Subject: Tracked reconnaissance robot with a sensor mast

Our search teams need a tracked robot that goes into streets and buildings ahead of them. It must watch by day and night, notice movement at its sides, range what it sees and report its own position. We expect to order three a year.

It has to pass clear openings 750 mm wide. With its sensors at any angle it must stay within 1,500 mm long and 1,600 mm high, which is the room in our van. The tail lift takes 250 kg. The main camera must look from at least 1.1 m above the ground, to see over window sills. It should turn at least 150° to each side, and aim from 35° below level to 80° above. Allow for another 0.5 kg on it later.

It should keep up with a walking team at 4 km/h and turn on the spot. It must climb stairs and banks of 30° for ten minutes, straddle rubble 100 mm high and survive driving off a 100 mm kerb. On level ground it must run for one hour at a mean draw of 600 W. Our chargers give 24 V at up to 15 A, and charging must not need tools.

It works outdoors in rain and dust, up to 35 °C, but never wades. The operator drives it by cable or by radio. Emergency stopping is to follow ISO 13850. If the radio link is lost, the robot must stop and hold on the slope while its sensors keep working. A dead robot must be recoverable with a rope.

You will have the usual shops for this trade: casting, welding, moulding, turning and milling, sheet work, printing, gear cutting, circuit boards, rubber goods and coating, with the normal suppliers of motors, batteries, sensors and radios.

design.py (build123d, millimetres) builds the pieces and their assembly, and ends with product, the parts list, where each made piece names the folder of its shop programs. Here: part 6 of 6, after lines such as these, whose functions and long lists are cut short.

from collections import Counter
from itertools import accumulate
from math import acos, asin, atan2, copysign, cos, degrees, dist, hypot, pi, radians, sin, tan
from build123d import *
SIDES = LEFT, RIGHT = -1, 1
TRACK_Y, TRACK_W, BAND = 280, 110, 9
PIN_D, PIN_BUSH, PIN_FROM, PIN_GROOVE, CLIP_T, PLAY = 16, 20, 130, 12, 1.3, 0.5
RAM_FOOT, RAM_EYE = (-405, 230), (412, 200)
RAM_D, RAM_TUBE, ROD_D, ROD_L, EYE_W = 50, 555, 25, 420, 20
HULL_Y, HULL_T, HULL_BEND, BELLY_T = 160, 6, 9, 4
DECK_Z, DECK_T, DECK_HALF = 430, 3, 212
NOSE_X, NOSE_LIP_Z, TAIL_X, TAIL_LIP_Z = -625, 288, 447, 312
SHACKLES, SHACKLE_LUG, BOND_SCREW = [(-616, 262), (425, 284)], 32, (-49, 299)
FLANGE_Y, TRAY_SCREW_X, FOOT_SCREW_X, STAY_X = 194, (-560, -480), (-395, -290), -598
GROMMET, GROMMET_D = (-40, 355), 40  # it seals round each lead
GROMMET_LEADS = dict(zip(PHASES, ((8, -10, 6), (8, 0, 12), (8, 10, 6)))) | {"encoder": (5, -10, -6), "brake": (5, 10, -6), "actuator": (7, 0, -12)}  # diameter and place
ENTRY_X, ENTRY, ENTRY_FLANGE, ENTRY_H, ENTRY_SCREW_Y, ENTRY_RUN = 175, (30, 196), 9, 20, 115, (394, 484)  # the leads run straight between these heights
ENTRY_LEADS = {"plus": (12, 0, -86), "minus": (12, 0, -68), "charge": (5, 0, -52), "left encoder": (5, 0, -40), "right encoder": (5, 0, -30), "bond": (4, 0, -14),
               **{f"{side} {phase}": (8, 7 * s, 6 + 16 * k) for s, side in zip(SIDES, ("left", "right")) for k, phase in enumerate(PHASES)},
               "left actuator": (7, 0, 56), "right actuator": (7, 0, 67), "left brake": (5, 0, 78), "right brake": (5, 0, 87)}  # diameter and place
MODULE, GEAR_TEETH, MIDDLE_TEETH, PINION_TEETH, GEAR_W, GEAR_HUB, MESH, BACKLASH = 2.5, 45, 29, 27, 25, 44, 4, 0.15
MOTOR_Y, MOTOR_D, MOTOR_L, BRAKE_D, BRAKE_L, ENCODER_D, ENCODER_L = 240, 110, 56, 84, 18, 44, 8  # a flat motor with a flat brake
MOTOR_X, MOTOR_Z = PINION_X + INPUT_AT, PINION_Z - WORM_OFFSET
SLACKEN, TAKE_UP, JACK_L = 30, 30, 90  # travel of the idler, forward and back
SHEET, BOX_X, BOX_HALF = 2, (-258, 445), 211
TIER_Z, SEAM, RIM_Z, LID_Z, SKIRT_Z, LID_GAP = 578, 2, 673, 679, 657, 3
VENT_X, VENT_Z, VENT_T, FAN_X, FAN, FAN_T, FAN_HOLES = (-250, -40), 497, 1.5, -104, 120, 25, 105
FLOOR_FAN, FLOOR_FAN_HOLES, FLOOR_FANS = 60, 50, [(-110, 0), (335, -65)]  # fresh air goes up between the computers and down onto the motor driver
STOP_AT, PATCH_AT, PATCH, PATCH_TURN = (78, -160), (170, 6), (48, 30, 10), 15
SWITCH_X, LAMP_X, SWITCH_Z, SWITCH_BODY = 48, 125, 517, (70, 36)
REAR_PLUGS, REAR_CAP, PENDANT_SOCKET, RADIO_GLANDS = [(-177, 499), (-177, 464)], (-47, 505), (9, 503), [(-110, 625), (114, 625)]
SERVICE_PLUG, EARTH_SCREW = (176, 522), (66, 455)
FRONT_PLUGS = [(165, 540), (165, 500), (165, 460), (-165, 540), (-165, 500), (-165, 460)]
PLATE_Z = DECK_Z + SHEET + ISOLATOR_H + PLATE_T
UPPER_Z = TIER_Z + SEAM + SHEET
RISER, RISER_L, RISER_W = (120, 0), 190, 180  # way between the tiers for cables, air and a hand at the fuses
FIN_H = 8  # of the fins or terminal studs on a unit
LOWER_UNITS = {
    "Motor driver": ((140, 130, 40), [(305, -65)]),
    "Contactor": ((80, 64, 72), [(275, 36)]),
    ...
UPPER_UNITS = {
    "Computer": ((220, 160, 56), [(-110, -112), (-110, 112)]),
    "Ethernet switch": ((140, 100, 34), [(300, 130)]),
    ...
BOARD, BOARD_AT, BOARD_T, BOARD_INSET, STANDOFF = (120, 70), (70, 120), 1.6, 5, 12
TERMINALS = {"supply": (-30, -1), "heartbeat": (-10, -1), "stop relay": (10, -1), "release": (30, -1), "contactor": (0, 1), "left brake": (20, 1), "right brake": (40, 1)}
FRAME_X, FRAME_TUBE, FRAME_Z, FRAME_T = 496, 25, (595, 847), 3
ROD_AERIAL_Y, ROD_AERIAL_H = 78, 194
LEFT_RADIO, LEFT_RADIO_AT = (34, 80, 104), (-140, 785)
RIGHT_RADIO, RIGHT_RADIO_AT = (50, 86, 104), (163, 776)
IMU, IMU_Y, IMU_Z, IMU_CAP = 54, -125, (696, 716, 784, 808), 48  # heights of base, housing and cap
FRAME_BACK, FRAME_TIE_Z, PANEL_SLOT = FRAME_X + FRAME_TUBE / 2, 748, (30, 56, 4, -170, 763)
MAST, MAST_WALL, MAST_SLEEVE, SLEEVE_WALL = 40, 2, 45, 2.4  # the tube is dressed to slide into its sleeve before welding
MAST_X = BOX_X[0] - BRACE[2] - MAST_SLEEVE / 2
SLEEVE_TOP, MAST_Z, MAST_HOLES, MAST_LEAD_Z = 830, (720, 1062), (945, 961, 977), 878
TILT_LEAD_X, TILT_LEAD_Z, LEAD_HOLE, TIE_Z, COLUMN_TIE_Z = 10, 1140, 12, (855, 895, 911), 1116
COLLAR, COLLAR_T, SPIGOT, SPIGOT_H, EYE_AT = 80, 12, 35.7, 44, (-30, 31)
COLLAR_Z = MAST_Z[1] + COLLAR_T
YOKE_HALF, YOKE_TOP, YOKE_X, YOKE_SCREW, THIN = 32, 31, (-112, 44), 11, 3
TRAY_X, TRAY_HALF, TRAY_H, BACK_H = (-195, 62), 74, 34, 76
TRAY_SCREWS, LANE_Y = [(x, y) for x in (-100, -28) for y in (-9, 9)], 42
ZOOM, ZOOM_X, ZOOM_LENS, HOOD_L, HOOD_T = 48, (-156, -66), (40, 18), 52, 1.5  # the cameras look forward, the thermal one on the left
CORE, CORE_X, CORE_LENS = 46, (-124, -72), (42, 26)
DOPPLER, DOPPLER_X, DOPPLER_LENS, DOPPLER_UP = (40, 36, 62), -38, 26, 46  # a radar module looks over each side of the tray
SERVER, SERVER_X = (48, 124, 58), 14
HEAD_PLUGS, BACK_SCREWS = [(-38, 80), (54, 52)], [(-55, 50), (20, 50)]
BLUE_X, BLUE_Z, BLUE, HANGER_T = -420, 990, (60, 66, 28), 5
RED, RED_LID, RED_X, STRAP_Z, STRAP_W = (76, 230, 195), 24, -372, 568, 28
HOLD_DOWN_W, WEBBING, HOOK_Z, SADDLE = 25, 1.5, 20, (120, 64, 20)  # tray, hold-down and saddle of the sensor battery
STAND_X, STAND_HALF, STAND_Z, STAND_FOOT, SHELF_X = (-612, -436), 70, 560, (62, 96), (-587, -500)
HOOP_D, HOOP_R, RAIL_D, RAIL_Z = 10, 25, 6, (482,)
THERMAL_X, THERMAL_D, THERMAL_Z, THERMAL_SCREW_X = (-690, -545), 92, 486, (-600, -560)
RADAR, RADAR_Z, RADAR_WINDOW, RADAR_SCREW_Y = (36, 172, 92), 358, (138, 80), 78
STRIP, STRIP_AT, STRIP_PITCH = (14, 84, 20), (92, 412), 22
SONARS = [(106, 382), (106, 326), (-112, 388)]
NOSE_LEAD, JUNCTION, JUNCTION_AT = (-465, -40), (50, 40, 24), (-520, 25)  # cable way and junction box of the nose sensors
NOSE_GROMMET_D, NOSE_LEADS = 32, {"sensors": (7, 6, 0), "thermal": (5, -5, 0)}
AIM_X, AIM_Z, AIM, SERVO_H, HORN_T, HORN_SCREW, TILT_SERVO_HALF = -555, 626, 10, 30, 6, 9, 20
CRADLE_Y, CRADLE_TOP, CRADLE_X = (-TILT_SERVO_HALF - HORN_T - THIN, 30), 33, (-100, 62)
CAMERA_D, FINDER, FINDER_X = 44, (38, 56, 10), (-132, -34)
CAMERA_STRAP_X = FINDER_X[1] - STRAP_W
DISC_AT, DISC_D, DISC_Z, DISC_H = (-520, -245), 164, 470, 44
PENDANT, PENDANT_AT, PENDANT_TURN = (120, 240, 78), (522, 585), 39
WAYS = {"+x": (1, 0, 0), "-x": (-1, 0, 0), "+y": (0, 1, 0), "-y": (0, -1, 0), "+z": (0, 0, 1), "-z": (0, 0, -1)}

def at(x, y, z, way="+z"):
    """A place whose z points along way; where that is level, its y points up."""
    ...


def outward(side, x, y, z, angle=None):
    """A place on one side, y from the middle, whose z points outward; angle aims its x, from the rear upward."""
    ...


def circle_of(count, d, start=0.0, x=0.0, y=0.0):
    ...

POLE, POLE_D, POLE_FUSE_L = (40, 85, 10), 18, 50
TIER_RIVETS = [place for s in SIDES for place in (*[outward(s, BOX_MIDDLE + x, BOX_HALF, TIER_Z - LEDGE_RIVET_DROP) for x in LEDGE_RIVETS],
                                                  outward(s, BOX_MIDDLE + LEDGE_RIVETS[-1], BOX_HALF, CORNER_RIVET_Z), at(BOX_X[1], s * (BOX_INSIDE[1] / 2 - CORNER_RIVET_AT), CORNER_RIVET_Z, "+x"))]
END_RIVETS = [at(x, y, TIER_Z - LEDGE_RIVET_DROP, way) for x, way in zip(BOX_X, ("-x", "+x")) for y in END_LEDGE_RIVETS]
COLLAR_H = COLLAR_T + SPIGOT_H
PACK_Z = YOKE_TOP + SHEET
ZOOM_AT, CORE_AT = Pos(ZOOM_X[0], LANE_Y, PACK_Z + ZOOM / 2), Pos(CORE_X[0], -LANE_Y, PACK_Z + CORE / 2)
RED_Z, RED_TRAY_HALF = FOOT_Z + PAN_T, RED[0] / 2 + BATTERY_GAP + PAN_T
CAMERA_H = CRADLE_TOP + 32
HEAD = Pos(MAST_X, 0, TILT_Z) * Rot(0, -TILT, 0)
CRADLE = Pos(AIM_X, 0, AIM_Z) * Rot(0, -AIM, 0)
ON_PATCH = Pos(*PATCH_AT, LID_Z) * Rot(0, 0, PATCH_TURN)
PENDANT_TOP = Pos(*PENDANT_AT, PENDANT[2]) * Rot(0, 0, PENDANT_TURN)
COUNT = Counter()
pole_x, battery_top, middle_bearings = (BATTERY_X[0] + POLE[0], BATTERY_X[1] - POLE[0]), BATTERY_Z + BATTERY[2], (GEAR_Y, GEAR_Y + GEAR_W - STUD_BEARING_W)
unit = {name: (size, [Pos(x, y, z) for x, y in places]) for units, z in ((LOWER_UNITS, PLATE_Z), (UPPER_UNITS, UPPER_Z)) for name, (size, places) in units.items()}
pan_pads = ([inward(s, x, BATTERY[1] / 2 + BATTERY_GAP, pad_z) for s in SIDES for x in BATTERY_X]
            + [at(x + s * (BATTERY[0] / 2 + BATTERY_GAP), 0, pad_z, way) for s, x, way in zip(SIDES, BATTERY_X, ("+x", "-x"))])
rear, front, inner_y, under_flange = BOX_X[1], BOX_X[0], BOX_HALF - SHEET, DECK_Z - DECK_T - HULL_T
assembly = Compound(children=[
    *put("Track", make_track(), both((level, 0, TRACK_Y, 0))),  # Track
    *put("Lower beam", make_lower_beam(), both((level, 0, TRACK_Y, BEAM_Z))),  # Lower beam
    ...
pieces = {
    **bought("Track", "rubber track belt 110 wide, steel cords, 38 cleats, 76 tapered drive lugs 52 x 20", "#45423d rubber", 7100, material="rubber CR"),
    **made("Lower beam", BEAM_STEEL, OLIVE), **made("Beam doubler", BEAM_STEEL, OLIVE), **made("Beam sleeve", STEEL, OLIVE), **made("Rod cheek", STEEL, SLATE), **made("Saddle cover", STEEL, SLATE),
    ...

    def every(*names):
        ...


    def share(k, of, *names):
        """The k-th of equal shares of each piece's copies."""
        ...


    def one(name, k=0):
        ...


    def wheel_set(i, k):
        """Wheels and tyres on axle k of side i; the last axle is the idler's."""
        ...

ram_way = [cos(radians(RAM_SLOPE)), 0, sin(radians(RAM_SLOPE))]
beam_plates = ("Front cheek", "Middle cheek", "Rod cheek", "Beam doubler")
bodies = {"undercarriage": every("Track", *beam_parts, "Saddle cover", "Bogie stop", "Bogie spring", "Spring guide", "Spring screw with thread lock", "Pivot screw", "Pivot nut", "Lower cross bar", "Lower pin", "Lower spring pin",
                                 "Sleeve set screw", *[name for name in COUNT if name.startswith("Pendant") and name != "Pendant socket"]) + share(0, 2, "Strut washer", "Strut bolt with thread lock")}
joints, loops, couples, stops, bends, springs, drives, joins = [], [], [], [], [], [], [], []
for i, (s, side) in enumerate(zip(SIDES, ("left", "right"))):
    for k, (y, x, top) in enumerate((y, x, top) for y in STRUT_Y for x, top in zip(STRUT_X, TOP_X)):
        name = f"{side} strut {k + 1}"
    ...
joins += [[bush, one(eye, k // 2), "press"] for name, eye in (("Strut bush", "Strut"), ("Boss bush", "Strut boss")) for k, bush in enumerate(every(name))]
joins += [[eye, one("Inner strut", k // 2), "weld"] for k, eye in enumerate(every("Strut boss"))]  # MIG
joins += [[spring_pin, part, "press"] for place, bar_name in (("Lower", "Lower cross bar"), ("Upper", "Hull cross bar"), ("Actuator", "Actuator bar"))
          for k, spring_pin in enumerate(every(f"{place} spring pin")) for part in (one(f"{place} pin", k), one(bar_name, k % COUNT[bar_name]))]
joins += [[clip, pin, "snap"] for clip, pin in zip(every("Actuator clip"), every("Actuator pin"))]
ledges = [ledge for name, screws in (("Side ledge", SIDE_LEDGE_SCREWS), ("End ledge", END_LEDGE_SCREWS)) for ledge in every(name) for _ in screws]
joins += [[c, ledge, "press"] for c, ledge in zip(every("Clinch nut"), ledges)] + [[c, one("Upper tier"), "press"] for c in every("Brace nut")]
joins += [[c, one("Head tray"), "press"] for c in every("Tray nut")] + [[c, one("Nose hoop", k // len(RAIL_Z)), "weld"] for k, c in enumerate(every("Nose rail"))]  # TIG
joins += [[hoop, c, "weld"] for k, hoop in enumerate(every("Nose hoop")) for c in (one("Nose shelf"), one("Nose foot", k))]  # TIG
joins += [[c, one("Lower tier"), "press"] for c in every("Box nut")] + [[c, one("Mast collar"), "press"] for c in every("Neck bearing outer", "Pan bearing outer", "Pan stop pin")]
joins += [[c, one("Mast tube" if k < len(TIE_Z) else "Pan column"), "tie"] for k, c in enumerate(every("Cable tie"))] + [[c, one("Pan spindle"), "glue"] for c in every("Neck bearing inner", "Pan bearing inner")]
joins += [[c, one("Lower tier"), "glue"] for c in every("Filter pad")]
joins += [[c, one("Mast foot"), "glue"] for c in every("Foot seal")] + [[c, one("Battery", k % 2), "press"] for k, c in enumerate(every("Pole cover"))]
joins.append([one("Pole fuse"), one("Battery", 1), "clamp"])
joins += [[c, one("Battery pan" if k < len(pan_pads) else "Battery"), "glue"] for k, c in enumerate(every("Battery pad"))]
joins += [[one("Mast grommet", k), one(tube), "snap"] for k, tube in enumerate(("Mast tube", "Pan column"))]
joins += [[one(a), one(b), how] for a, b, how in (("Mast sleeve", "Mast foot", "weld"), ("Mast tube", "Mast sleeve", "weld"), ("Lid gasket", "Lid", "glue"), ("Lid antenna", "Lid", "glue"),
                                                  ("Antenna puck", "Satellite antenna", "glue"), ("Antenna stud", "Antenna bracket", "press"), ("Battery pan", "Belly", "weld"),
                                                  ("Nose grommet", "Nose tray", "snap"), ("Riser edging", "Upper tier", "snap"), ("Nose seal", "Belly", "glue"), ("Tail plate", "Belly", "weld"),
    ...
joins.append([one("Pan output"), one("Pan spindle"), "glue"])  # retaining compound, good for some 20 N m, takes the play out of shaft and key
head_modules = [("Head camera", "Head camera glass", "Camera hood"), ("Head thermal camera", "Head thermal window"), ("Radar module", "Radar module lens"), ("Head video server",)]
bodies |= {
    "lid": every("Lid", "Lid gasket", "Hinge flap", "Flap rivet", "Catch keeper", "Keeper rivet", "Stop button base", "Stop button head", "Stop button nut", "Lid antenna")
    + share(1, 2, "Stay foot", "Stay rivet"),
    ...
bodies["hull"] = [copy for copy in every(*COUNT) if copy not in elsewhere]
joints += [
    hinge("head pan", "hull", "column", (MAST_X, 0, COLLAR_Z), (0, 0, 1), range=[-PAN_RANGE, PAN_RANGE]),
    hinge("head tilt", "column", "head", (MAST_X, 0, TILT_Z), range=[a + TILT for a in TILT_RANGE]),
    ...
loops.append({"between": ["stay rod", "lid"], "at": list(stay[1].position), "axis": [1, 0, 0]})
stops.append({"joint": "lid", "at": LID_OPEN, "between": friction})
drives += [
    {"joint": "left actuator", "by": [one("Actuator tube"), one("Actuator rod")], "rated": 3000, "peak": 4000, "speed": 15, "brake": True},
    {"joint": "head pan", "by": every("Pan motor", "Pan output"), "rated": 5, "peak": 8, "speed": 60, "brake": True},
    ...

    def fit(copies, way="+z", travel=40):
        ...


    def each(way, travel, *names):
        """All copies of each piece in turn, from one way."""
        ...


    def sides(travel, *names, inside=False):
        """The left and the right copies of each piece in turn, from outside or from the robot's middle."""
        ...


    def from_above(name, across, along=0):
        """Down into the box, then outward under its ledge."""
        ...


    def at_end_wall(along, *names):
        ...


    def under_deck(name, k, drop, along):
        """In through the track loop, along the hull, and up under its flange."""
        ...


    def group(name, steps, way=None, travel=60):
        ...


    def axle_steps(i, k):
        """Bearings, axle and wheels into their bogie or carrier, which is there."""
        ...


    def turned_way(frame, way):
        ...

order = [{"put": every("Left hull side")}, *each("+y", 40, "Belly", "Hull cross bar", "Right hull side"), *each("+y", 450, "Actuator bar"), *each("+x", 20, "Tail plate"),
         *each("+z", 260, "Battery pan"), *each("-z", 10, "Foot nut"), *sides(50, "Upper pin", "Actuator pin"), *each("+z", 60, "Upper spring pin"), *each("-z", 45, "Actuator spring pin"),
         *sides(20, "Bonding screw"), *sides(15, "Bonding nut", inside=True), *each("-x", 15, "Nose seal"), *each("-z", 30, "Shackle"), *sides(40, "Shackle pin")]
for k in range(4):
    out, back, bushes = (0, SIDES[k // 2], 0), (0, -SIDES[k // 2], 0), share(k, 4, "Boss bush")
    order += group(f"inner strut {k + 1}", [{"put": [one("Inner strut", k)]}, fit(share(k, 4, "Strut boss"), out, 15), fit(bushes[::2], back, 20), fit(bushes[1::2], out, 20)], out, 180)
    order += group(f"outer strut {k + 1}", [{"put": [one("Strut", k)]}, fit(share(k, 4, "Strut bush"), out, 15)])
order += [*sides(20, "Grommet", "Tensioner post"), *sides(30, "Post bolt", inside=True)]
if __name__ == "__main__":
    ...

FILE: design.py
    for i, (s, side) in enumerate(zip(SIDES, ("left", "right"))):
        out, back, key_way = (0, s, 0), (0, -s, 0), (cos(radians(MESH)), 0, sin(radians(MESH)))
        inner, outer, sleeves, keys, washers, bolts, middle_inner, middle_outer = (share(i, 2, name) for name in (
            "Shaft bearing inner", "Shaft bearing outer", "Shaft sleeve", "Shaft key", "Shaft washer", "Shaft bolt with thread lock", "Middle bearing inner", "Middle bearing outer"))
        order += group(f"{side} shaft", [{"put": [one("Bearing housing", i)]}, fit([inner[0], outer[0]], back), fit([one("Drive shaft", i)], out, 180), fit([inner[1], outer[1]], out, 80),
                                         fit(sleeves[:1], back, 65), fit(sleeves[1:], out, 65), fit([one("Shaft seal", i)], out, 65), fit(keys, key_way, 10)], out, 75)
        order += [fit([one("Gear stud", i)], back, 15), *[fit([one(name, i)], out, 20) for name in ("Stud washer", "Stud bolt with thread lock")]]
        order += group(f"{side} gear motor", [{"put": [one(f"{side.title()} gearbox"), *share(i, 2, "Worm wheel", "Worm", "Drive motor stator", "Drive motor rotor", "Drive brake", "Drive encoder")]},
                                              fit([one("Pinion key", i)], key_way, 10)], out, 75)
        order += [fit(share(i, 2, name), back, 35) for name in ("Housing screw with thread lock", "Gearbox screw with thread lock")]
        order += group(f"{side} middle gear", [{"put": [one("Middle gear", i)]}, fit([middle_inner[0], middle_outer[0]], back, 15), fit([middle_inner[1], middle_outer[1]], out, 15)], back, 40)
        order += [fit([one(name, i)], back, 55) for name in ("Stud ring", "Drive gear", "Drive pinion", "Pinion washer", "Pinion bolt with thread lock")]
        order += [fit(washers[:1], back), fit(bolts[:1], back), fit([one("Gear case", i)], back, 75), fit(share(i, 2, "Case screw with thread lock"), back, 50)]
        order += group(f"{side} sprocket", [{"put": [one("Sprocket cage", i)]}, fit([one("Guide ring", i)], back), fit([one("Sprocket ring", i)], out), fit([one("Sprocket hub", i)], out, 80),
                                            fit(share(i, 2, "Ring screw with thread lock", "Hub screw with thread lock"), out)], out, 110)
        order += [fit(washers[1:], out), fit(bolts[1:], out)]
        order += group(f"{side} idler", [{"put": [one("Idler carrier", i)]}, *axle_steps(i, 6)], "+x", 120)
        order += [fit(share(i, 2, name), out, 70) for name in ("Carrier washer", "Carrier bolt")] + [fit([one("Jack nut", i)], "-x", 15), fit([one("Jack screw", i)], "-x", JACK_L)]
    order += [fit([pad], tuple(place.z_axis.direction), 15) for pad, place in zip(every("Battery pad"), pan_pads)]
    order += [fit([one("Battery")], "+z", 260), fit(every("Battery pad")[-1:], "+x", 15), fit([one("Battery", 1)], "+z", 260)]
    order += [*[fit([copy], "+z", 260) for copy in every("Tie rod")], *each("-z", 15, "Belly nut"), *each("+z", 40, "Battery clamp", "Tie nut", "Pole fuse", "Pole cover"), *each("-z", 40, "Lower cross bar")]
    for i, (s, side) in enumerate(zip(SIDES, ("left", "right"))):
        out, back = (0, s, 0), (0, -s, 0)
        steps = [{"put": [one("Lower beam", i)]}, *[fit(share(2 * i + n, 4, name), way) for name in beam_plates for n, way in enumerate((back, out))]]
        steps += [fit(share(i, 2, "Beam sleeve"), out, 130), fit(share(i, 2, "Saddle cap", "Middle cap", "Saddle cover"), "+z", 60), fit(share(i, 2, "Bogie stop", "Spring guide"), "-z"),
                  fit(share(i, 2, "Spring screw with thread lock"), "+z", 15), fit(share(i, 2, "Bogie spring"), "-z")]
        for k in range(3):
            steps += group(f"{side} bogie {k + 1}", [{"put": [one("Bogie", 3 * i + k)]}, fit([one("Bogie bush", 3 * i + k)], out, 45), *axle_steps(i, 2 * k), *axle_steps(i, 2 * k + 1)], "-z", 100)
        steps += [fit(share(i, 2, "Actuator tube", "Actuator rod"), [-v for v in ram_way], 90), fit(share(i, 2, "Pivot screw"), out, 70), fit(share(i, 2, "Pivot nut"), back, 20)]
        order += [fit(share(i, 2, "Lower pin"), out, 220), fit([one(f"{side.title()} front block"), one("Slide block", i)], out, 220)]
        order += [fit(share(i, 2, "Block set screw"), "-z", 30), fit(share(i, 2, "Lower spring pin"), "-z", 35)]
        order += [*group(f"{side} beam", steps, out, 160), fit(share(i, 2, "Sleeve set screw"), "+z", 10), fit([one("Actuator clip", i)], "-z", 20)]
        order += [fit([f"@outer strut {2 * i + k}"], out, 25) for k in (1, 2)]
        order += [fit(share(i, 4, name) + share(i + 2, 4, name), out, 20) for name in ("Strut washer", "Strut bolt with thread lock")]
    order += [{"put": [copy], "in_place": "wound"} for copy in every("Track")]  # endless: worked on from the side with the idler slackened and the outer wheels off
    order += group("nose", [{"put": every("Nose tray")}, fit(every("Radar", "Radar window", "Radar lens"), "+x", 55), fit(every("Socket strip", "Socket cap"), "-x", 20), *each("+x", 15, "Strip screw"),
                            *each("+z", 10, "Nose grommet"), fit(every("Thermal camera", "Thermal camera window")), *each("-z", 15, "Thermal camera screw"),
                            *each("-z", 15, "Nose junction box"), *each("+z", 15, "Junction screw"),
                            *group("nose stand", [{"put": every("Nose shelf")}, *each("+z", 140, "Nose hoop"), *sides(15, "Nose rail", inside=True), *each("-z", 15, "Nose foot"),
                                                  fit(every("Pan servo", "Pan horn")), *each("-z", 15, "Pan servo screw")], "+z", 120),
                            *each("+z", 20, "Stand screw"), *each("-z", 15, "Stand nut"),
                            *each("-x", 50, "Radar screw", "Ultrasonic sensor"), *each("+x", 45, "Ultrasonic nut")], "+z", 160)
    order += group("antenna bracket", [{"put": every("Antenna bracket")}, *each("-z", 20, "Antenna stud")], "+z")
    order += each("+z", 30, "Tray screw with thread lock", "Nose eye", "Satellite antenna", "Antenna puck", "Deck") + each("+x", 15, "Tail screw with thread lock")
    order += group("mast", [{"put": every("Mast foot")}, *each("+z", 120, "Sensor tray", "Mast sleeve", "Mast tube"), *each("+x", 15, "Mast brace"), *each("-x", 15, "Battery saddle"),
                            fit([one("Foot seal")], "-x", 10), fit([one("Foot seal", 1)], "+x", 10)], "+z") + each("+z", 30, "Foot screw with thread lock")
    rims = []
    for (name, k), away in zip([(name, k) for name in ("Side ledge", "End ledge") for k in range(2)], ("+y", "-y", "+x", "-x")):
        nuts = [nut for nut, ledge in zip(every("Clinch nut"), ledges) if ledge == one(name, k)]
        rims += group(f"ledge {len(rims) // 2 + 1}", [{"put": [one(name, k)]}, fit(nuts, "-z", 20)])
        rims.append({"put": [f"@{rims[-1]['group']}"], "path": [[5 * v for v in WAYS[away]], [0, 0, 40]]})
    rivets = [fit([rivet for rivet, place in zip(every("Ledge rivet"), TIER_RIVETS + END_RIVETS) if place.z_axis.direction == Vector(WAYS[way])], way, 10) for way in ("-y", "+y", "-x", "+x")]
    order += group("lower tier", [{"put": every("Lower tier")}, *each("+z", 160, "Box nut", "Corner angle"), *rims, *rivets,
                                  *each("+z", 40, "Isolator", "Cable entry"),
                                  *each("-z", 10, "Isolator foot screw with thread lock", "Entry screw with thread lock"), *each("+x", 15, "Earth screw"), *at_end_wall(-24, "Earth nut"),
                                  *from_above("Fan", 30), *sides(12, "Vent", "Fan screw", "Vent screw"), *from_above("Vent nut", 30, 15), *from_above("Filter pad", 30, 15),
                                  *each("-x", 18, "Front plug"), *at_end_wall(24, "Front plug nut")], "+z", 150)

    order += [under_deck("Box screw with thread lock", k, 20, x) for k, x in enumerate((0, 0, -160) * 2)]
    order += group("equipment", [{"put": every("Equipment plate")}, *each("+z", 20, *LOWER_UNITS, "Board spacer"), *each("-z", 15, "Lower unit screw with thread lock", "Spacer screw"),
                                 *each("+z", 15, "Watchdog board", "Board screw")], "+z", 150)
    order += [*each("+z", 15, "Isolator top screw with thread lock"), {"put": every("Isolator switch"), "path": [[0, 37, 0], [0, 0, 160]]}, *each("+y", 30, "Charging socket"),
              *each("+y", 25, "Pilot lamp"), *each("-y", 30, "Reset button", "Switch nut", "Isolator key"), *sides(20, "Lamp nut", inside=True), *each("+x", 25, "Rear plug", "Fuse holder", "Service plug", "Pendant socket"),
              *at_end_wall(-24, "Rear nut", "Socket nut"), *each("+z", 15, "Tier gasket", "Seam spacer")]
    order += group("upper tier", [{"put": every("Upper tier")}, *each("+x", 10, "Brace nut"), *each("+z", 100, "Riser edging", "Floor fan", *UPPER_UNITS, "Link plug"),
                                  *each("-z", 15, "Link nut", "Upper unit screw with thread lock", "Floor fan screw"), *each("+x", 20, "Radio gland"), *each("-x", 15, "Radio gland nut")], "+z")
    order += each("+z", 15, "Tier screw") + each("-x", 18, "Brace screw with thread lock")
    order += group("antenna frame", [{"put": every("Frame bar")}, *each("-z", 20, "Frame upright"), *sides(20, "Frame bracket"), *each("+x", 20, "Radio panel"), *each("+z", 40, "Rod antenna", "Whip antenna"),
                                     *each("-z", 12, "Antenna nut"), *each("+x", 20, "Video radio", "Data radio"), *each("-x", 15, "Radio screw"),
                                     fit(every("Inertial base", "Inertial unit", "Inertial cap"), "-x", 30), *each("+x", 20, "Inertial unit screw")], "+x", 130)
    order += [*sides(15, "Frame screw"), *sides(12, "Frame nut", inside=True), fit(every("Stay foot", "Stay tube", "Stay rod"), "+z", 100), fit(share(0, 2, "Stay rivet"), "+z", 100)]
    order += group("lid", [{"put": every("Lid")}, *each("-z", 25, "Lid gasket"),
                           fit(every("Stop button base", "Stop button head"), "+z", 45), *each("-z", 45, "Stop button nut"), *each("+z", 15, "Lid antenna"),
                           *each("-y", 15, "Catch keeper", "Keeper rivet")], "+z")
    order += [fit(every("Hinge leaf", "Hinge flap"), "+y", 15)] + each("+y", 15, "Leaf rivet", "Flap rivet") + [fit(share(1, 2, "Stay rivet"), "+z", 15)]
    order += [fit(share(k, 2, "Catch base", "Catch loop"), "-y", 15) for k in range(2)] + each("-y", 15, "Catch rivet")
    order += group("collar", [{"put": every("Mast collar")}, fit(every("Neck bearing inner", "Neck bearing outer")), fit(every("Pan bearing inner", "Pan bearing outer"), "-z"),
                              *each("+z", 60, "Pan stop pin", "Pan spindle"), *each("-z", 10, "Spindle ring"),
                              *group("pan drive", [{"put": every("Pan motor", "Pan output")}, *each("+x", 10, "Pan key")], "-z", 40), *each("-z", 20, "Pan motor screw with thread lock", "Collar eye"),
                              *group("hanger", [{"put": every("Sensor hanger")}, *each("+z", 15, "Mast sensor"), *each("-z", 15, "Mast sensor screw")], "-z", 20), *each("-z", 15, "Hanger screw with thread lock")], "+z", 170)
    order += [*sides(15, "Collar screw"), *each("+z", 30, "Pan column"), fit(every("Tilt motor", "Tilt output"), "+z", 135), *each("+y", 10, "Mast grommet")]
    order += [fit([copy], way, 15) for copy, way in zip(every("Column screw with thread lock"), ("-y", "+y", "-x", "+x", "-y", "-y", "+y", "+y"))]
    head_up, head_down, head_back, head_front = (turned_way(HEAD, way) for way in ("+z", "-z", "+x", "-x"))
    order += [*sides(15, "Tilt hub"), *each(head_up, 15, "Hub set screw with thread lock")]
    order += group("head", [{"put": every("Head tray")}, *each(head_up, 40, "Tray nut"), *each(head_back, 20, "Head plate", "Head plate screw", "Head plug", "Head antenna"),
                            *each(head_front, 20, "Head plate nut", "Head plug nut"), *[fit(share(k, COUNT[parts[0]], *parts), head_up, 70) for parts in head_modules for k in range(COUNT[parts[0]])],
                            *each(head_down, 15, "Module screw with thread lock", "Head yoke", "Head tray screw with thread lock")], head_up)
    order += sides(15, "Yoke screw with thread lock")
    order += [*each("+z", 15, "Pan bracket", "Pan horn screw"), fit(every("Tilt servo", "Tilt horn"), "-y", 20), *each("+y", 15, "Tilt servo screw")]
    cradle_up, cradle_down = (turned_way(CRADLE, way) for way in ("+z", "-z"))
    order += group("cradle", [{"put": every("Camera cradle")}, fit(every("Nose camera", "Camera focus ring"), cradle_up), *each(cradle_up, 20, "Video server"), *each(cradle_down, 15, "Cradle screw"),
                              *each("-y", 15, "Range finder"), *each("+y", 15, "Range finder screw")], "-y", 60)
    order += [*each("-y", 15, "Tilt horn screw"), *each("+z", 210, "Sensor battery"), *[{"put": every(name), "in_place": "tied"} for name in ("Camera strap", "Battery strap", "Hold-down strap", "Cable tie", "Frame tie")]]
    pendant = [copy for copy in bodies["undercarriage"] if copy.startswith("Pendant")]
    order.append(fit(pendant))

    # ------------------------------------------------------------ cables
    #
    # Rails
    #   24 V, 130 A and 235 A peak: two 12 V 55 Ah batteries in series > 400 A pole fuse > 300 A isolator switch > main fuses, all on 50 mm2 leads.
    #   24 V charging, 15 A: charging socket > 20 A fuse on the pole.
    #   24 V drives, 115 A and 220 A peak: 250 A fuse > 350 A contactor > motor driver, and actuator driver with its 20 A fuse, which also feeds the head driver.
    #   24 V logic, 15 A: its own 30 A fuse > fuse block > controller, safety relay, stop receiver, watchdog board, fans, lamps, pendant and both converters.
    #   12 V, 20 A: converter > sensor terminals, with a fuse for each branch. The loads take 11 A; the sensor battery, on the converter's battery port, 4 A at most.
    #   5 V, 6 A: converter > video capture. The inertial unit and the satellite antennas take 5 V from the unit that reads them.
    # Stopping
    #   Both channels of the safety relay run through the lid's button and the pendant socket. With the pendant plugged in, they go on through its button;
    #   with the link plug in its place, through the stop receiver, which opens on the operator's radio stop or when the link is lost.
    #   The relay's first contact feeds the board's relays, and through them the contactor's coil and the brakes; its second one enables the motor driver.
    #   It closes on a press and release of the reset button on the left wall, of the pendant's reset key or of the receiver's start contact, which lie in parallel,
    #   and only if the contactor's mirror contact shows that it has dropped. The controller reads its state.
    #   Contactor's coil (0.3 A): relay 1 of the watchdog board, which drops when the controller's heartbeat ends.
    #   Track brakes (0.8 A each): relay 2, behind relay 1, on the controller's release contact, which follows the motor driver's ready signal.
    #   So the robot parks on its brakes while head and nose work. Every coil is quenched at about 40 V, so the brakes close within some 30 ms of a stop.
    # Loads and inputs
    #   Track motors (51 A, 102 A peak) and their encoders: motor driver, 3 x 16 mm2 silicone each, through the cable entry and the hull's grommets.
    #   Actuators (4 A) with potentiometer and limit switches: actuator driver. Pan motor with encoder and brake, tilt motor with encoder (1 A each), nose servos: head driver.
    #   Sensor terminals, for 12 V and data: head cable to the head's video server (colour and thermal camera, both radar modules, head antenna),
    #   nose video server (nose camera, range finder),
    #   nose junction box (socket strip and radar, thermal camera, sonars), mast camera, radios, computers, service socket and Ethernet switch.
    #   Mast camera and video radio go on to the video capture, the other data to the switch. Pendant and rear plugs: controller.
    #   The left fan blows in and the right one out; the floor fans drive that air through the upper tier and onto the motor driver.

    BLACK_LEAD, RED_LEAD, WHITE_LEAD, GREY_LEAD, EARTH_LEAD = "black rubber", "#b02020 rubber", "white rubber", "#4a4c4e rubber", "#7c9a2e rubber"
    to = dict

    def end(x, y, z, way, on="hull", frame=Pos()):
        """A terminal, and the way in which its cable leaves it."""
        place = frame * at(x, y, z, way)
        return on, place.position, place.z_axis.direction

    def port(name, way, along=0, up=14, k=0):
        """On a side of a cased unit."""
        (length, width, _), (x, y, z), (dx, dy, _) = unit[name][0], unit[name][1][k].position, WAYS[way]
        return end(x + (dx * length / 2 if dx else along), y + (along if dx else dy * width / 2), z + up, way)

    def top(name, x=0, y=0, down=0):
        return end(x, y, unit[name][0][2] - down, "+z", frame=unit[name][1][0])

    def terminal(name):
        x, edge = TERMINALS[name]
        return end(BOARD_AT[0] + x, BOARD_AT[1] + edge * (BOARD[1] / 2 - 3), PLATE_Z + STANDOFF + BOARD_T + 3, "+y" if edge > 0 else "-y")

    def under_entry(lead):
        return end(ENTRY_X + ENTRY_LEADS[lead][1], ENTRY_LEADS[lead][2], ENTRY_RUN[0], "-z")

    def over_entry(lead):
        return end(ENTRY_X + ENTRY_LEADS[lead][1], ENTRY_LEADS[lead][2], ENTRY_RUN[1], "+z")

    def outside(k, dy=0, dz=0):
        return end(front - 29, FRONT_PLUGS[k][0] + dy, FRONT_PLUGS[k][1] + dz, "-x")

    def inside(k, dy=0, dz=0):
        return end(front + 12, FRONT_PLUGS[k][0] + dy, FRONT_PLUGS[k][1] + dz, "+x")

    def across(side, x, y, z, way=1):
        """A terminal on one side that faces outward, or with way -1 the robot's middle."""
        return end(x, side * y, z, "+y" if side * way > 0 else "-y")

    def via(place, before, after):
        """Two steps, straight through a hole."""
        return [dict(zip("xyz", (place * Pos(0, 0, z)).position)) for z in (-before, after)]

    def hull_hole(side, lead):
        return outward(side, GROMMET[0], HULL_Y, GROMMET[1]) * Pos(*GROMMET_LEADS[lead][1:])

    def nose_hole(lead):
        return Pos(*NOSE_LEAD, DECK_Z) * Pos(*NOSE_LEADS[lead][1:])

    def cable(d, start, way, stop, finish=BLACK_LEAD, radius=0):
        """way: how far it runs straight out of its start, steps that change the coordinates or the body that they name, and how far it runs straight into its stop."""
        lead_out, *steps, lead_in = way
        first, last = ([(on, p), (on, p + heading * lead)] for (on, p, heading), lead in ((start, lead_out), (stop, lead_in)))
        for step in steps:
            on, p = first[-1]
            first.append((step.get("on", on), Vector(step.get("x", p.X), step.get("y", p.Y), step.get("z", p.Z))))
        owners, points = zip(*first, *last[::-1])
        legs = [b - a for a, b in zip(points, points[1:])]
        turns = [0, *[tan(radians(a.get_angle(b)) / 2) for a, b in zip(legs, legs[1:])], 0]
        room = [0.98 * leg.length / (a + b + 1e-6) for leg, a, b in zip(legs, turns, turns[1:])]
        through = [(owners[0], points[0], legs[0])]
        for k in range(1, len(legs)):
            reach = turns[k] * min(radius or 3.4 * d, room[k - 1], room[k])
            if reach > 0.2:
                through += [(owners[k], points[k] + leg.normalized() * sense * reach, leg) for sense, leg in ((-1, legs[k - 1]), (1, legs[k]))]
        through.append((owners[-1], points[-1], legs[-1]))
        return {"d": d, "finish": finish, "through": [[on, [round(v, 2) for v in p], [round(v, 3) for v in leg.normalized()]] for on, p, leg in through]}

    def lead(name, way_down, below, way_up, above, finish=BLACK_LEAD):
        """One cable through the entry frame; both ways are told from the frame outward."""
        down, up = (cable(ENTRY_LEADS[name][0], *run, finish) for run in ((under_entry(name), way_down, below), (over_entry(name), way_up, above)))
        return up | {"through": [[on, p, [-v for v in way]] for on, p, way in down["through"][::-1]] + up["through"]}

    def motor_lead(side, k):
        """The phases leave the motor's end above the brake; the first lies nearest to the hull."""
        dy, dz = circle_of(24, MOTOR_D - 12, 135)[-k]
        return end(MOTOR_X + MOTOR_L, side * (MOTOR_Y + dy), MOTOR_Z + dz, "+x")

    def on_head(x, y, z, way):
        return end(x, y, z, way, "head", HEAD)

    def on_actuator(side):
        return f"{'left' if side < 0 else 'right'} actuator tube", *across(side, RAM_FOOT[0] + 45, TRACK_Y - RAM_D / 2, RAM_FOOT[1] - 2, -1)[1:]

    pole_z, pole_fuse_x, brake_x, junction_z = battery_top + 7, pole_x[1] + POLE_FUSE_L, MOTOR_X + MOTOR_L + BRAKE_L, DECK_Z - DECK_T - JUNCTION[2]
    switch_x, switch_y, beside_mast, radio_x = SWITCH_X + SWITCH_BODY[0] / 2, 23 - BOX_HALF, MAST_SLEEVE / 2 + 6, FRAME_BACK + FRAME_T
    video_foot, data_foot = ((radio_x + size[0] / 2, y, z - size[2] / 2 - 16) for size, (y, z) in ((LEFT_RADIO, LEFT_RADIO_AT), (RIGHT_RADIO, RIGHT_RADIO_AT)))
    aerial_foot, (left_gland, right_gland) = FRAME_Z[1] - 33, [at(rear, y, z, "-x") for y, z in RADIO_GLANDS]
    cables = [
        # In the hull
        cable(12, end(pole_x[0] + POLE_D / 2, POLE[1], pole_z, "+x"), [10, 10], end(pole_x[1] - POLE_D / 2, POLE[1], pole_z, "-x")),
        # From the hull into the box
        lead("plus", [40, to(x=102, y=-90, z=357), 72], end(pole_fuse_x, -POLE[1] - 5, pole_z + 2, "+x"),
             [56, 92], end(switch_x, switch_y, SWITCH_Z - 20, "+x"), RED_LEAD),
        lead("minus", [39, to(x=114, y=-43, z=354), to(x=93, z=pole_z), 40], end(pole_x[0], POLE_D / 2 - POLE[1], pole_z, "+y"),
             [50, to(y=-167), to(x=271), 37], port("Motor driver", "-y", -20, 18)),
        lead("charge", [17, to(x=111, y=-77, z=357), 99], end(pole_fuse_x, 8 - POLE[1], pole_z + 2, "+x"),
             [33, 217], across(RIGHT, SWITCH_X, BOX_HALF - 26, SWITCH_Z, -1), RED_LEAD),
        lead("left phase u", [20, to(x=146, y=-83, z=325), to(x=79, y=-133, z=331), *via(hull_hole(LEFT, "phase u"), 26, 27), 121], motor_lead(LEFT, 0),
             [28, to(x=190, y=-32, z=508), 27], port("Motor driver", "-x", -4, 18), RED_LEAD),
        lead("left phase v", [15, to(x=142, y=-44, z=333), to(x=71, y=-122, z=369), *via(hull_hole(LEFT, "phase v"), 24, 30), 8], motor_lead(LEFT, 1),
             [43, to(x=191, y=-50, z=518), 15], port("Motor driver", "-x", 8, 18)),
        lead("left phase w", [21, to(x=109, y=-66, z=342), to(x=74, y=-122, z=356), *via(hull_hole(LEFT, "phase w"), 22, 34), 20], motor_lead(LEFT, 2),
             [44, to(x=205, y=-47, z=521), 22], port("Motor driver", "-x", 20, 18), GREY_LEAD),
        lead("left encoder", [45, to(x=164, y=-103), to(y=-137, z=368), *via(hull_hole(LEFT, "encoder"), 19, 27), 11], end(brake_x + ENCODER_L, LEFT * MOTOR_Y, MOTOR_Z, "+x"),
             [20, to(x=191, y=-61, z=498), 9], port("Motor driver", "-x", -32, 24), GREY_LEAD),
        lead("left brake", [14, to(x=104, z=318), to(y=-119), *via(hull_hole(LEFT, "brake"), 17, 31), 16], end(brake_x, LEFT * (MOTOR_Y + 30), MOTOR_Z, "+x"),
             [10, to(x=90), to(y=168), 17], terminal("left brake")),
        lead("left actuator", [9, to(x=166, z=340), to(y=-104), *via(hull_hole(LEFT, "actuator"), 25, 24), to(y=-206, z=248), to(x=RAM_FOOT[0] + 45), 8], on_actuator(LEFT),
             [35, 39], top("Actuator driver", 5, -22.7)),
        lead("bond", [21, to(x=262, z=335), to(z=312), 36], end(BOND_SCREW[0] + 5.5, LEFT * (HULL_Y - 3), BOND_SCREW[1], "+x"),
             [8, to(x=169, z=533), to(x=219), to(x=372, y=32), 8], end(rear - 12, *EARTH_SCREW, "-x"), EARTH_LEAD),
        lead("right phase u", [21, to(x=214, y=61, z=360), to(x=17, y=139, z=354), *via(hull_hole(RIGHT, "phase w"), 22, 24), 48], motor_lead(RIGHT, 0),
             [23, to(x=201, y=-44, z=516), 19], port("Motor driver", "-x", 32, 18), RED_LEAD),
        lead("right phase v", [58, to(x=140, y=125, z=322), to(x=7, y=137, z=390), *via(hull_hole(RIGHT, "phase v"), 32, 28), 31], motor_lead(RIGHT, 1),
             [24, to(x=204, y=-20, z=511), 20], port("Motor driver", "-x", 44, 18)),
        lead("right phase w", [21, to(x=125, y=79, z=360), to(x=61, y=110, z=413), *via(hull_hole(RIGHT, "phase u"), 19, 33), 19], motor_lead(RIGHT, 2),
             [16, to(x=204, y=3, z=520), 22], port("Motor driver", "-x", 56, 18), GREY_LEAD),
        lead("right encoder", [27, to(x=131), to(y=113, z=344), *via(hull_hole(RIGHT, "encoder"), 14, 20), 16], end(brake_x + ENCODER_L, RIGHT * MOTOR_Y, MOTOR_Z, "+x"),
             [14, to(x=188, y=-47, z=501), 9], port("Motor driver", "-x", -20, 24), GREY_LEAD),
        lead("right brake", [13, to(x=87, z=348), to(y=114), *via(hull_hole(RIGHT, "brake"), 15, 17), 11], end(brake_x, RIGHT * (MOTOR_Y + 30), MOTOR_Z, "+x"),
             [17, to(y=186, z=490), to(x=110), 17], terminal("right brake")),
        lead("right actuator", [60, to(y=110), *via(hull_hole(RIGHT, "actuator"), 22, 25), to(y=211, z=248), to(x=RAM_FOOT[0] + 45), 9], on_actuator(RIGHT),
             [27, 31], top("Actuator driver", 5, 22.7)),
        # Drive power in the lower tier
        cable(12, end(switch_x, switch_y, SWITCH_Z + 20, "+x"), [40, 51], top("Main fuse", -14), RED_LEAD),
        cable(12, top("Main fuse", 14), [73, 37], top("Contactor", -20), RED_LEAD),
        cable(12, top("Contactor", 20), [37, to(x=375), 69], port("Motor driver", "+x", 35, 18), RED_LEAD),
        cable(6, port("Contactor", "+x", 15, 56), [12, 26], top("Actuator driver", -12), RED_LEAD),
        cable(6, port("Motor driver", "+y", 55), [10, 10], port("Actuator driver", "-y", -15)),
        cable(5, port("Actuator driver", "+y", 10), [25, to(x=384, z=562), to(x=201, y=71, z=554), to(y=72, z=602), 32], port("Head driver", "+x")),
        # Logic supply
        cable(6, port("Main fuse", "-x", 5), [6, 6], port("Fuse block", "+x"), RED_LEAD),
        cable(6, port("Motor driver", "-x", -52), [84, to(z=503), to(y=-22), 19], top("Fuse block", 36)),
        cable(6, port("Fuse block", "-x", 15), [16, 18], port("Converter 12 V", "+x", -15)),
        cable(5, port("Fuse block", "-x", -10), [57, 23], port("Converter 5 V", "+x", 15)),
        cable(5, port("Fuse block", "-y"), [10, 10], port("Controller", "+y", 10)),
        cable(4, port("Fuse block", "+y", 10, STANDOFF + BOARD_T + 3), [10, 10], terminal("supply")),
        cable(4, top("Fuse block", 18), [13, to(y=155), 24], top("Safety relay", -45, 35)),
        cable(4, port("Fuse block", "-y", 35), [13, to(x=151, z=516), 61], end(rear - 18, *REAR_CAP, "-x")),
        cable(3, end(rear - 14, REAR_CAP[0] + 6, REAR_CAP[1], "+y"), [10, 10], end(rear - 14, PENDANT_SOCKET[0] - 11, PENDANT_SOCKET[1], "-y")),
        cable(3, top("Fuse block", -36), [52, 194], across(LEFT, FAN_X + 54, inner_y - FAN_T, VENT_Z + 39, -1)),
        cable(3, top("Fuse block", -18), [45, to(y=170), 12], across(RIGHT, FAN_X + 54, inner_y - FAN_T, VENT_Z + 39, -1)),
        cable(3, port("Fuse block", "-y", -20), [10, to(x=99, z=497), 78], across(LEFT, LAMP_X - 3, BOX_HALF - 20, SWITCH_Z, -1)),
        cable(3, port("Fuse block", "+y", -30), [115, 41], across(RIGHT, LAMP_X, BOX_HALF - 20, SWITCH_Z, -1)),
        cable(3, top("Fuse block"), [8, 115], end(FLOOR_FANS[0][0] + FLOOR_FAN / 2, FLOOR_FANS[0][1], UPPER_Z + 12, "+x")),
        cable(3, port("Fuse block", "-y", 20), [37, to(z=586), 12], end(FLOOR_FANS[1][0], FLOOR_FANS[1][1] - FLOOR_FAN / 2, UPPER_Z + 12, "-y")),
        # Stopping, brakes and control
        cable(5, top("Safety relay", -45, 15), [72, to(y=70), to(x=RISER[0] + 30), to(z=640), to(x=230, y=110), to(y=185, z=652), to(x=STOP_AT[0], z=666, on="lid"), to(y=-90), 25], end(STOP_AT[0], STOP_AT[1] + 11, 660, "+y", "lid")),
        cable(5, top("Safety relay", 45, 15), [20, 106], end(rear - 16, PENDANT_SOCKET[0] + 5, PENDANT_SOCKET[1], "-x")),
        cable(3, top("Safety relay", -25, -40), [8, to(x=172, y=73, z=497), to(x=140, y=-24, z=498), 12], across(LEFT, LAMP_X + 3, BOX_HALF - 20, SWITCH_Z, -1)),
        cable(4, top("Fuse block", 27, 15, FIN_H), [17, to(x=49, y=-21, z=570), to(x=155, y=-96, z=632), 8], port("Stop receiver", "-x", -20)),
        cable(4, top("Safety relay", -25, 0), [17, to(x=197, y=-12, z=571), to(x=216, y=-95, z=605), 8], port("Stop receiver", "-x", -5)),
        cable(5, end(rear - 16, PENDANT_SOCKET[0], PENDANT_SOCKET[1] - 7, "-x"), [11, to(x=378, y=-3, z=503), to(x=202, y=-67, z=574), to(x=207, y=-79, z=608), 10], port("Stop receiver", "-x", 10)),
        cable(4, port("Safety relay", "-x", 0, 12), [62, to(y=74), 14], terminal("stop relay")),
        cable(4, top("Safety relay", 0, -25), [29, 8], port("Contactor", "+y", 20, 56)),
        cable(4, top("Safety relay", 45, -25), [17, 8], port("Motor driver", "+y", 25)),
        cable(4, top("Safety relay", -45, -15), [17, to(x=98), to(y=59), to(y=-39), 16], port("Controller", "+y", 78, 66)),
        cable(4, terminal("contactor"), [25, to(x=211), 24], port("Contactor", "-x", 20, 20)),
        cable(4, port("Controller", "+y", 40, 55), [103, 40], terminal("heartbeat")),
        cable(4, port("Controller", "+y", 64, 55), [51, to(z=476), to(y=72), 11], terminal("release")),
        cable(4, port("Controller", "+x", -25, 14), [8, 25], port("Motor driver", "-x", -60, 24)),
        cable(4, port("Controller", "+x", 10, 70), [20, to(z=546), to(x=218, y=-49), 9], port("Actuator driver", "-y", 20)),
        cable(4, port("Controller", "+x", -5, 70), [26, to(y=-56), to(x=397), to(y=6, z=502), 10], end(rear - 16, PENDANT_SOCKET[0] - 5, PENDANT_SOCKET[1], "-x")),
        cable(4, port("Controller", "+x", -33, 40), [75, 251], end(rear - 14, *REAR_PLUGS[0], "-x"), GREY_LEAD),
        cable(4, port("Controller", "+x", -33, 26), [49, 277], end(rear - 14, *REAR_PLUGS[1], "-x"), GREY_LEAD),
        cable(4, end(rear + 27, *REAR_PLUGS[0], "+x"), [14, to(y=-160, z=540), to(y=-125, z=500), to(y=-135, z=462), 14], end(rear + 27, *REAR_PLUGS[1], "+x"), radius=30),
        # 12 V, 5 V and data
        cable(6, top("Converter 12 V", 55), [59, 12], port("Sensor terminals", "-x", 20), RED_LEAD),
        cable(5, inside(2), [10, 50], port("Converter 12 V", "+y", -45), RED_LEAD),
        cable(4, top("Converter 5 V", 30, 4.8), [95, to(x=75), 20], port("Video capture", "-x", 28, 18)),
        cable(5, port("Sensor terminals", "-x", -40, 24), [103, 142], port("Computer", "+x", 20, 36), RED_LEAD),
        cable(5, port("Sensor terminals", "-x", 44, 24), [115, 130], port("Computer", "+x", -40, 36, 1), RED_LEAD),
        cable(4, port("Sensor terminals", "+y", -10), [13, 9], port("Ethernet switch", "-y", -40), RED_LEAD),
        cable(5, port("Sensor terminals", "+y", 10), [10, 10], port("Ethernet switch", "-y", -20), GREY_LEAD),
        cable(4, port("Sensor terminals", "-y", -10), [11, 55], port("Video capture", "+x", 10), GREY_LEAD),
        cable(4, end(rear - 14, *SERVICE_PLUG, "-x"), [226, to(y=57), 40], port("Sensor terminals", "-x", 56)),
        cable(5, top("Controller", 60), [20, 147], port("Ethernet switch", "-x", -35, 24), GREY_LEAD),
        cable(5, port("Computer", "+x", -20, 42, 1), [186, 44], port("Ethernet switch", "-x", 5, 24), GREY_LEAD),
        cable(5, port("Computer", "+x", 0, 42), [169, to(y=63), 61], port("Ethernet switch", "-x", -20, 24), GREY_LEAD),
        cable(4, port("Computer", "+x", -33, 18), [10, 10], port("Video capture", "-x", 0, 18), GREY_LEAD),
        cable(4, port("Computer", "+x", 28, k=1), [10, 10], port("Head driver", "-x"), GREY_LEAD),
        # From the front plugs into the box
        cable(7, inside(0), [316, to(y=22), 175], port("Sensor terminals", "-x", 32), WHITE_LEAD),
        cable(4, inside(1, 3), [29, to(x=-257, y=103), 23], port("Head driver", "-y", 14)),
        cable(4, inside(1, -3), [15, to(y=90, z=522), to(x=122), 20], port("Head driver", "-y", 2)),
        cable(4, inside(3, 3), [337, 154], port("Sensor terminals", "-x", -16), WHITE_LEAD),
        cable(4, inside(3, -3), [342, 12], port("Head driver", "-y", -25)),
        cable(7, inside(4), [22, to(y=-135), to(x=-257, y=-95), 32], port("Sensor terminals", "-x", -28)),
        cable(3, inside(5, 3, 2), [17, to(x=-257, y=-117), 145], port("Sensor terminals", "-x", -52), WHITE_LEAD),
        cable(3, inside(5, -3, 2), [275, to(z=531), 37], port("Computer", "+x", 69, 18)),
        cable(3, inside(5, 0, -3), [93, to(x=38), to(z=538), to(y=-53), 42], port("Computer", "+x", 58, 18)),
        # Mast and head
        cable(7, end(TRAY_X[1] + THIN + 55, *HEAD_PLUGS[0], "+x", "head", HEAD), [45, to(x=-190, y=-95, z=1195), to(x=-285, y=-90, z=1148, on="column"), to(x=-222, y=-30, z=1128), to(x=-224, y=14, z=1072, on="hull"), to(x=MAST_X + 12, y=beside_mast, z=960), to(z=720), to(x=front - 62, y=FRONT_PLUGS[0][0], z=630), 33], outside(0), WHITE_LEAD, 26),
        cable(4, end(MAST_X, 0, COLLAR_Z - COLLAR_H - 108, "-z"), [COLLAR_Z - COLLAR_H - 108 - MAST_LEAD_Z, to(y=beside_mast + 6), to(z=740), 20], outside(1, 3)),
        cable(4, end(MAST_X + TILT_LEAD_X, 12.5, TILT_LEAD_Z, "+y", "column"), [beside_mast - 7, to(x=MAST_X + 2, z=COLUMN_TIE_Z + 6), to(z=COLUMN_TIE_Z - 18), to(y=120, z=1085), to(x=MAST_X - 20, y=135, z=1010, on="hull"), to(x=MAST_X - 9, y=beside_mast, z=960), to(z=700), 13], outside(1, -3)),
        *[cable(3, on_head(x[1] - 8, s * (LANE_Y - side / 2), PACK_Z + 30, "-y" if s > 0 else "+y"), [13, 20], on_head(SERVER_X - SERVER[0] / 2, s * (LANE_Y - side / 2 - 13), PACK_Z + 30, "-x"))
          for s, x, side in ((RIGHT, ZOOM_X, ZOOM), (LEFT, CORE_X, CORE))],
        *[cable(3, on_head(DOPPLER_X + DOPPLER[0] / 2, s * LANE_Y, PACK_Z + 20, "+x"), [3, 3], on_head(SERVER_X - SERVER[0] / 2, s * LANE_Y, PACK_Z + 20, "-x")) for s in SIDES],
        *[cable(d, on_head(TRAY_X[1] + THIN - 13, y, z, "-x"), [5, 5], on_head(SERVER_X + SERVER[0] / 2, y, z, "+x")) for d, (y, z) in zip((7, 3), HEAD_PLUGS)],
        cable(3, end(BLUE_X + BLUE[0] / 2, -24, BLUE_Z + 14, "+x"), [40, to(x=MAST_X, y=-beside_mast, z=940), to(z=700), 10], outside(5, 3, 2), WHITE_LEAD),
        cable(3, end(RED_X + 15, -90, RED_Z + RED[2] + 8, "+z"), [10, to(x=-325, y=-12), 25], outside(2, -3)),
        cable(3, end(RED_X + 15, 90, RED_Z + RED[2] + 8, "+z"), [10, to(y=113), 8], outside(2, 3), RED_LEAD),
        # Nose
        cable(3, end(DISC_AT[0] + DISC_D / 2, DISC_AT[1], DISC_Z + 18, "+x"), [8, 8], outside(5, -3, 2)),
        cable(3, end(DISC_AT[0] + 63, DISC_AT[1] + 18, DISC_Z + DISC_H + 6, "+x"), [8, 8], outside(5, 0, -3)),
        cable(4, end(-8, 0, CAMERA_H, "+x", "nose cradle", CRADLE), [5, 5], end(6, 0, CAMERA_H, "-x", "nose cradle", CRADLE)),
        cable(3, end(FINDER_X[1], CRADLE_Y[0] - 19, 20, "+x", "nose cradle", CRADLE), [56, 24], end(22, -22, CRADLE_TOP + 30, "-y", "nose cradle", CRADLE)),
        cable(4, end(56, 6, CRADLE_TOP + 14, "+x", "nose cradle", CRADLE), [45, to(x=-400, y=-40, z=720, on="hull"), to(x=-380, y=-162, z=660), to(x=-370, z=FRONT_PLUGS[3][1]), 30], outside(3, 3), WHITE_LEAD, 40),
        cable(3, end(AIM_X + 21, 8, AIM_Z - 5, "+x", "nose turret"), [24, to(x=AIM_X + 85, y=25, z=STAND_Z + 45, on="hull"), 40], end(AIM_X + 36, 8, STAND_Z + 22, "+x"), radius=20),
        cable(4, end(AIM_X + 36, -8, STAND_Z + 14, "+x"), [16, to(x=-480, y=-95, z=STAND_Z + 16), to(x=-420, y=FRONT_PLUGS[3][0] - 3, z=FRONT_PLUGS[3][1]), 60], outside(3, -3)),
        cable(7, end(JUNCTION_AT[0] + 12, JUNCTION_AT[1] - 10, junction_z, "-z"), [39, *via(nose_hole("sensors"), 21, 30), to(y=-115), 93], outside(4)),
        cable(5, end(JUNCTION_AT[0] + 12, JUNCTION_AT[1] + 10, junction_z, "-z"), [24, *via(nose_hole("thermal"), 14, 10), 10], end(THERMAL_X[1], 0, THERMAL_Z, "+x")),
        cable(5, end(NOSE_X, *STRIP_AT, "+x"), [50, to(y=JUNCTION_AT[1]), 17], end(JUNCTION_AT[0] - JUNCTION[0] / 2, JUNCTION_AT[1], STRIP_AT[1], "-x")),
        cable(6, end(NOSE_X - STRIP[0] - 5, STRIP_AT[0] - STRIP_PITCH, STRIP_AT[1], "-x"), [42, to(z=255), to(x=NOSE_X - 17, y=40), 40], end(NOSE_X - 17, 40, RADAR_Z - RADAR_WINDOW[1] / 2 + PLAY, "-z"), WHITE_LEAD),
        cable(10, end(CAMERA_STRAP_X + STRAP_W / 2, CRADLE_Y[0] - FINDER[0] - WEBBING - 5, FINDER[2], "-z", "nose cradle", CRADLE), [25, 30],
              end(AIM_X - 18, -STAND_HALF - HOOP_D - 4, STAND_Z - 45, "+z"), "#c22a48 fabric"),  # the strap's loose tail
        cable(3, end(NOSE_X + 40, *SONARS[0], "+x"), [8, 9], end(JUNCTION_AT[0] - 12, JUNCTION_AT[1] + 12, junction_z, "-z")),
        cable(3, end(NOSE_X + 40, *SONARS[1], "+x"), [8, 8], end(JUNCTION_AT[0] - 12, JUNCTION_AT[1], junction_z, "-z")),
        cable(3, end(NOSE_X + 40, *SONARS[2], "+x"), [8, 9], end(JUNCTION_AT[0] - 12, JUNCTION_AT[1] - 12, junction_z, "-z")),
        # Antenna frame, lid and pendant
        cable(4, end(video_foot[0], video_foot[1] + 18, video_foot[2], "-z"), [16, *via(left_gland * Pos(-2.2, 0), 33, 165), 33], port("Sensor terminals", "-y", 10), WHITE_LEAD),
        cable(4, end(FRAME_BACK - 11, IMU_Y, IMU_Z[0], "-z"), [12, *via(left_gland * Pos(2.2, 0), 37, 125), 320], port("Computer", "+x", -60, 40)),
        cable(4, end(video_foot[0], video_foot[1] - 18, video_foot[2], "-z"), [30, 127], end(FRAME_X, -ROD_AERIAL_Y, aerial_foot, "-z")),
        cable(4, end(data_foot[0], data_foot[1] - 18, data_foot[2], "-z"), [9, *via(right_gland, 30, 25), 149], port("Sensor terminals", "+x", 45)),
        cable(4, end(FRAME_X, ROD_AERIAL_Y, aerial_foot, "-z"), [40, to(x=radio_x + 22), 14], end(radio_x + 22, RIGHT_RADIO_AT[0] - RIGHT_RADIO[1] / 2, aerial_foot - 40, "-y")),
        cable(3, end(FRAME_X, 0, aerial_foot, "-z"), [10, to(x=496, y=-36, z=736), *via(left_gland * Pos(0, -2.8), 38, 58), 9], top("Stop receiver", 20, 20)),

        cable(3, end(-PATCH[0] / 2 - 8, 0, 3.5, "-x", "lid", ON_PATCH), [50, to(x=60, y=170, z=LID_Z + 2), to(x=150, y=190), to(x=160, y=105), to(x=90, y=110, z=LID_Z + 5), to(x=105, y=205), to(x=300, y=165, z=LID_Z + 2), to(x=430, y=195), to(x=470, y=170, on="hull"), to(x=data_foot[0] - 20), 27], end(data_foot[0], data_foot[1] + 18, data_foot[2], "-z"), radius=45),
        cable(14, end(rear + 76, *PENDANT_SOCKET, "+x"), [70, to(x=570, y=-63, z=590), to(x=556, y=-100, z=703), to(x=532, y=-75, z=825), to(y=30), to(x=600, y=60, z=640), to(x=646, z=405), to(x=727, z=160), to(x=820, y=75, z=7.5, on="undercarriage"), to(x=1000, y=110), to(y=800), to(x=700, y=840), 90], end(PENDANT[0] / 2, 100, 30 - PENDANT[2], "+x", "undercarriage", PENDANT_TOP), GREY_LEAD, 150),
    ]
    for s in SIDES:
        eyes = Vector(MAST_X + EYE_AT[0], s * EYE_AT[1], MAST_Z[1] - 14), Vector(STAY_X, s * FLANGE_Y, DECK_Z + 14)
        way = (eyes[1] - eyes[0]).normalized()
        cables.append(cable(3, ("hull", eyes[0] + way * 11, way), [10, 10], ("hull", eyes[1] - way * 11, -way), "white fabric"))  # mast stay

    product = {
        "name": "Tracked reconnaissance robot with sensor mast",
        "yearly": 3,
        "pieces": pieces, "bodies": bodies, "joins": joins, "joints": joints, "stops": stops, "bends": bends, "springs": springs, "loops": loops, "couples": couples, "drives": drives, "order": order, "cables": cables,
        "tools": [{"on": one("Head camera"), "at": list((HEAD * ZOOM_AT * Pos(-ZOOM_LENS[1], 0, 0)).position), "payload_kg": 0.5}],
        "beside": pendant,
        "rolls": {"along": [-1, 0, 0], "wheels": [["left wheel 3", wheel_set(0, 2)[2]], ["right wheel 3", wheel_set(1, 2)[2]]], "driven_by": "left wheel 3"},
        "show": [
            {"move": {"left track": -360, "right track": -360}, "seconds": 1.5},
            {"move": {"head pan": 100, "nose pan": -40}, "seconds": 1},
            {"move": {"head tilt": 40, "nose tilt": 30, "left actuator": -35}, "seconds": 1.2},
            {"move": {"head pan": -80, "head tilt": -20, "nose pan": 40}, "seconds": 1.5},
            {"move": {"head pan": 0, "head tilt": 0, "nose pan": 0, "nose tilt": 0, "left actuator": 0}, "seconds": 1.2},
        ],
        "spec": {"grams": 200000, "volts": 24, "watts": 600, "run_hours": 1, "use": "vehicle, outdoor"},
    }
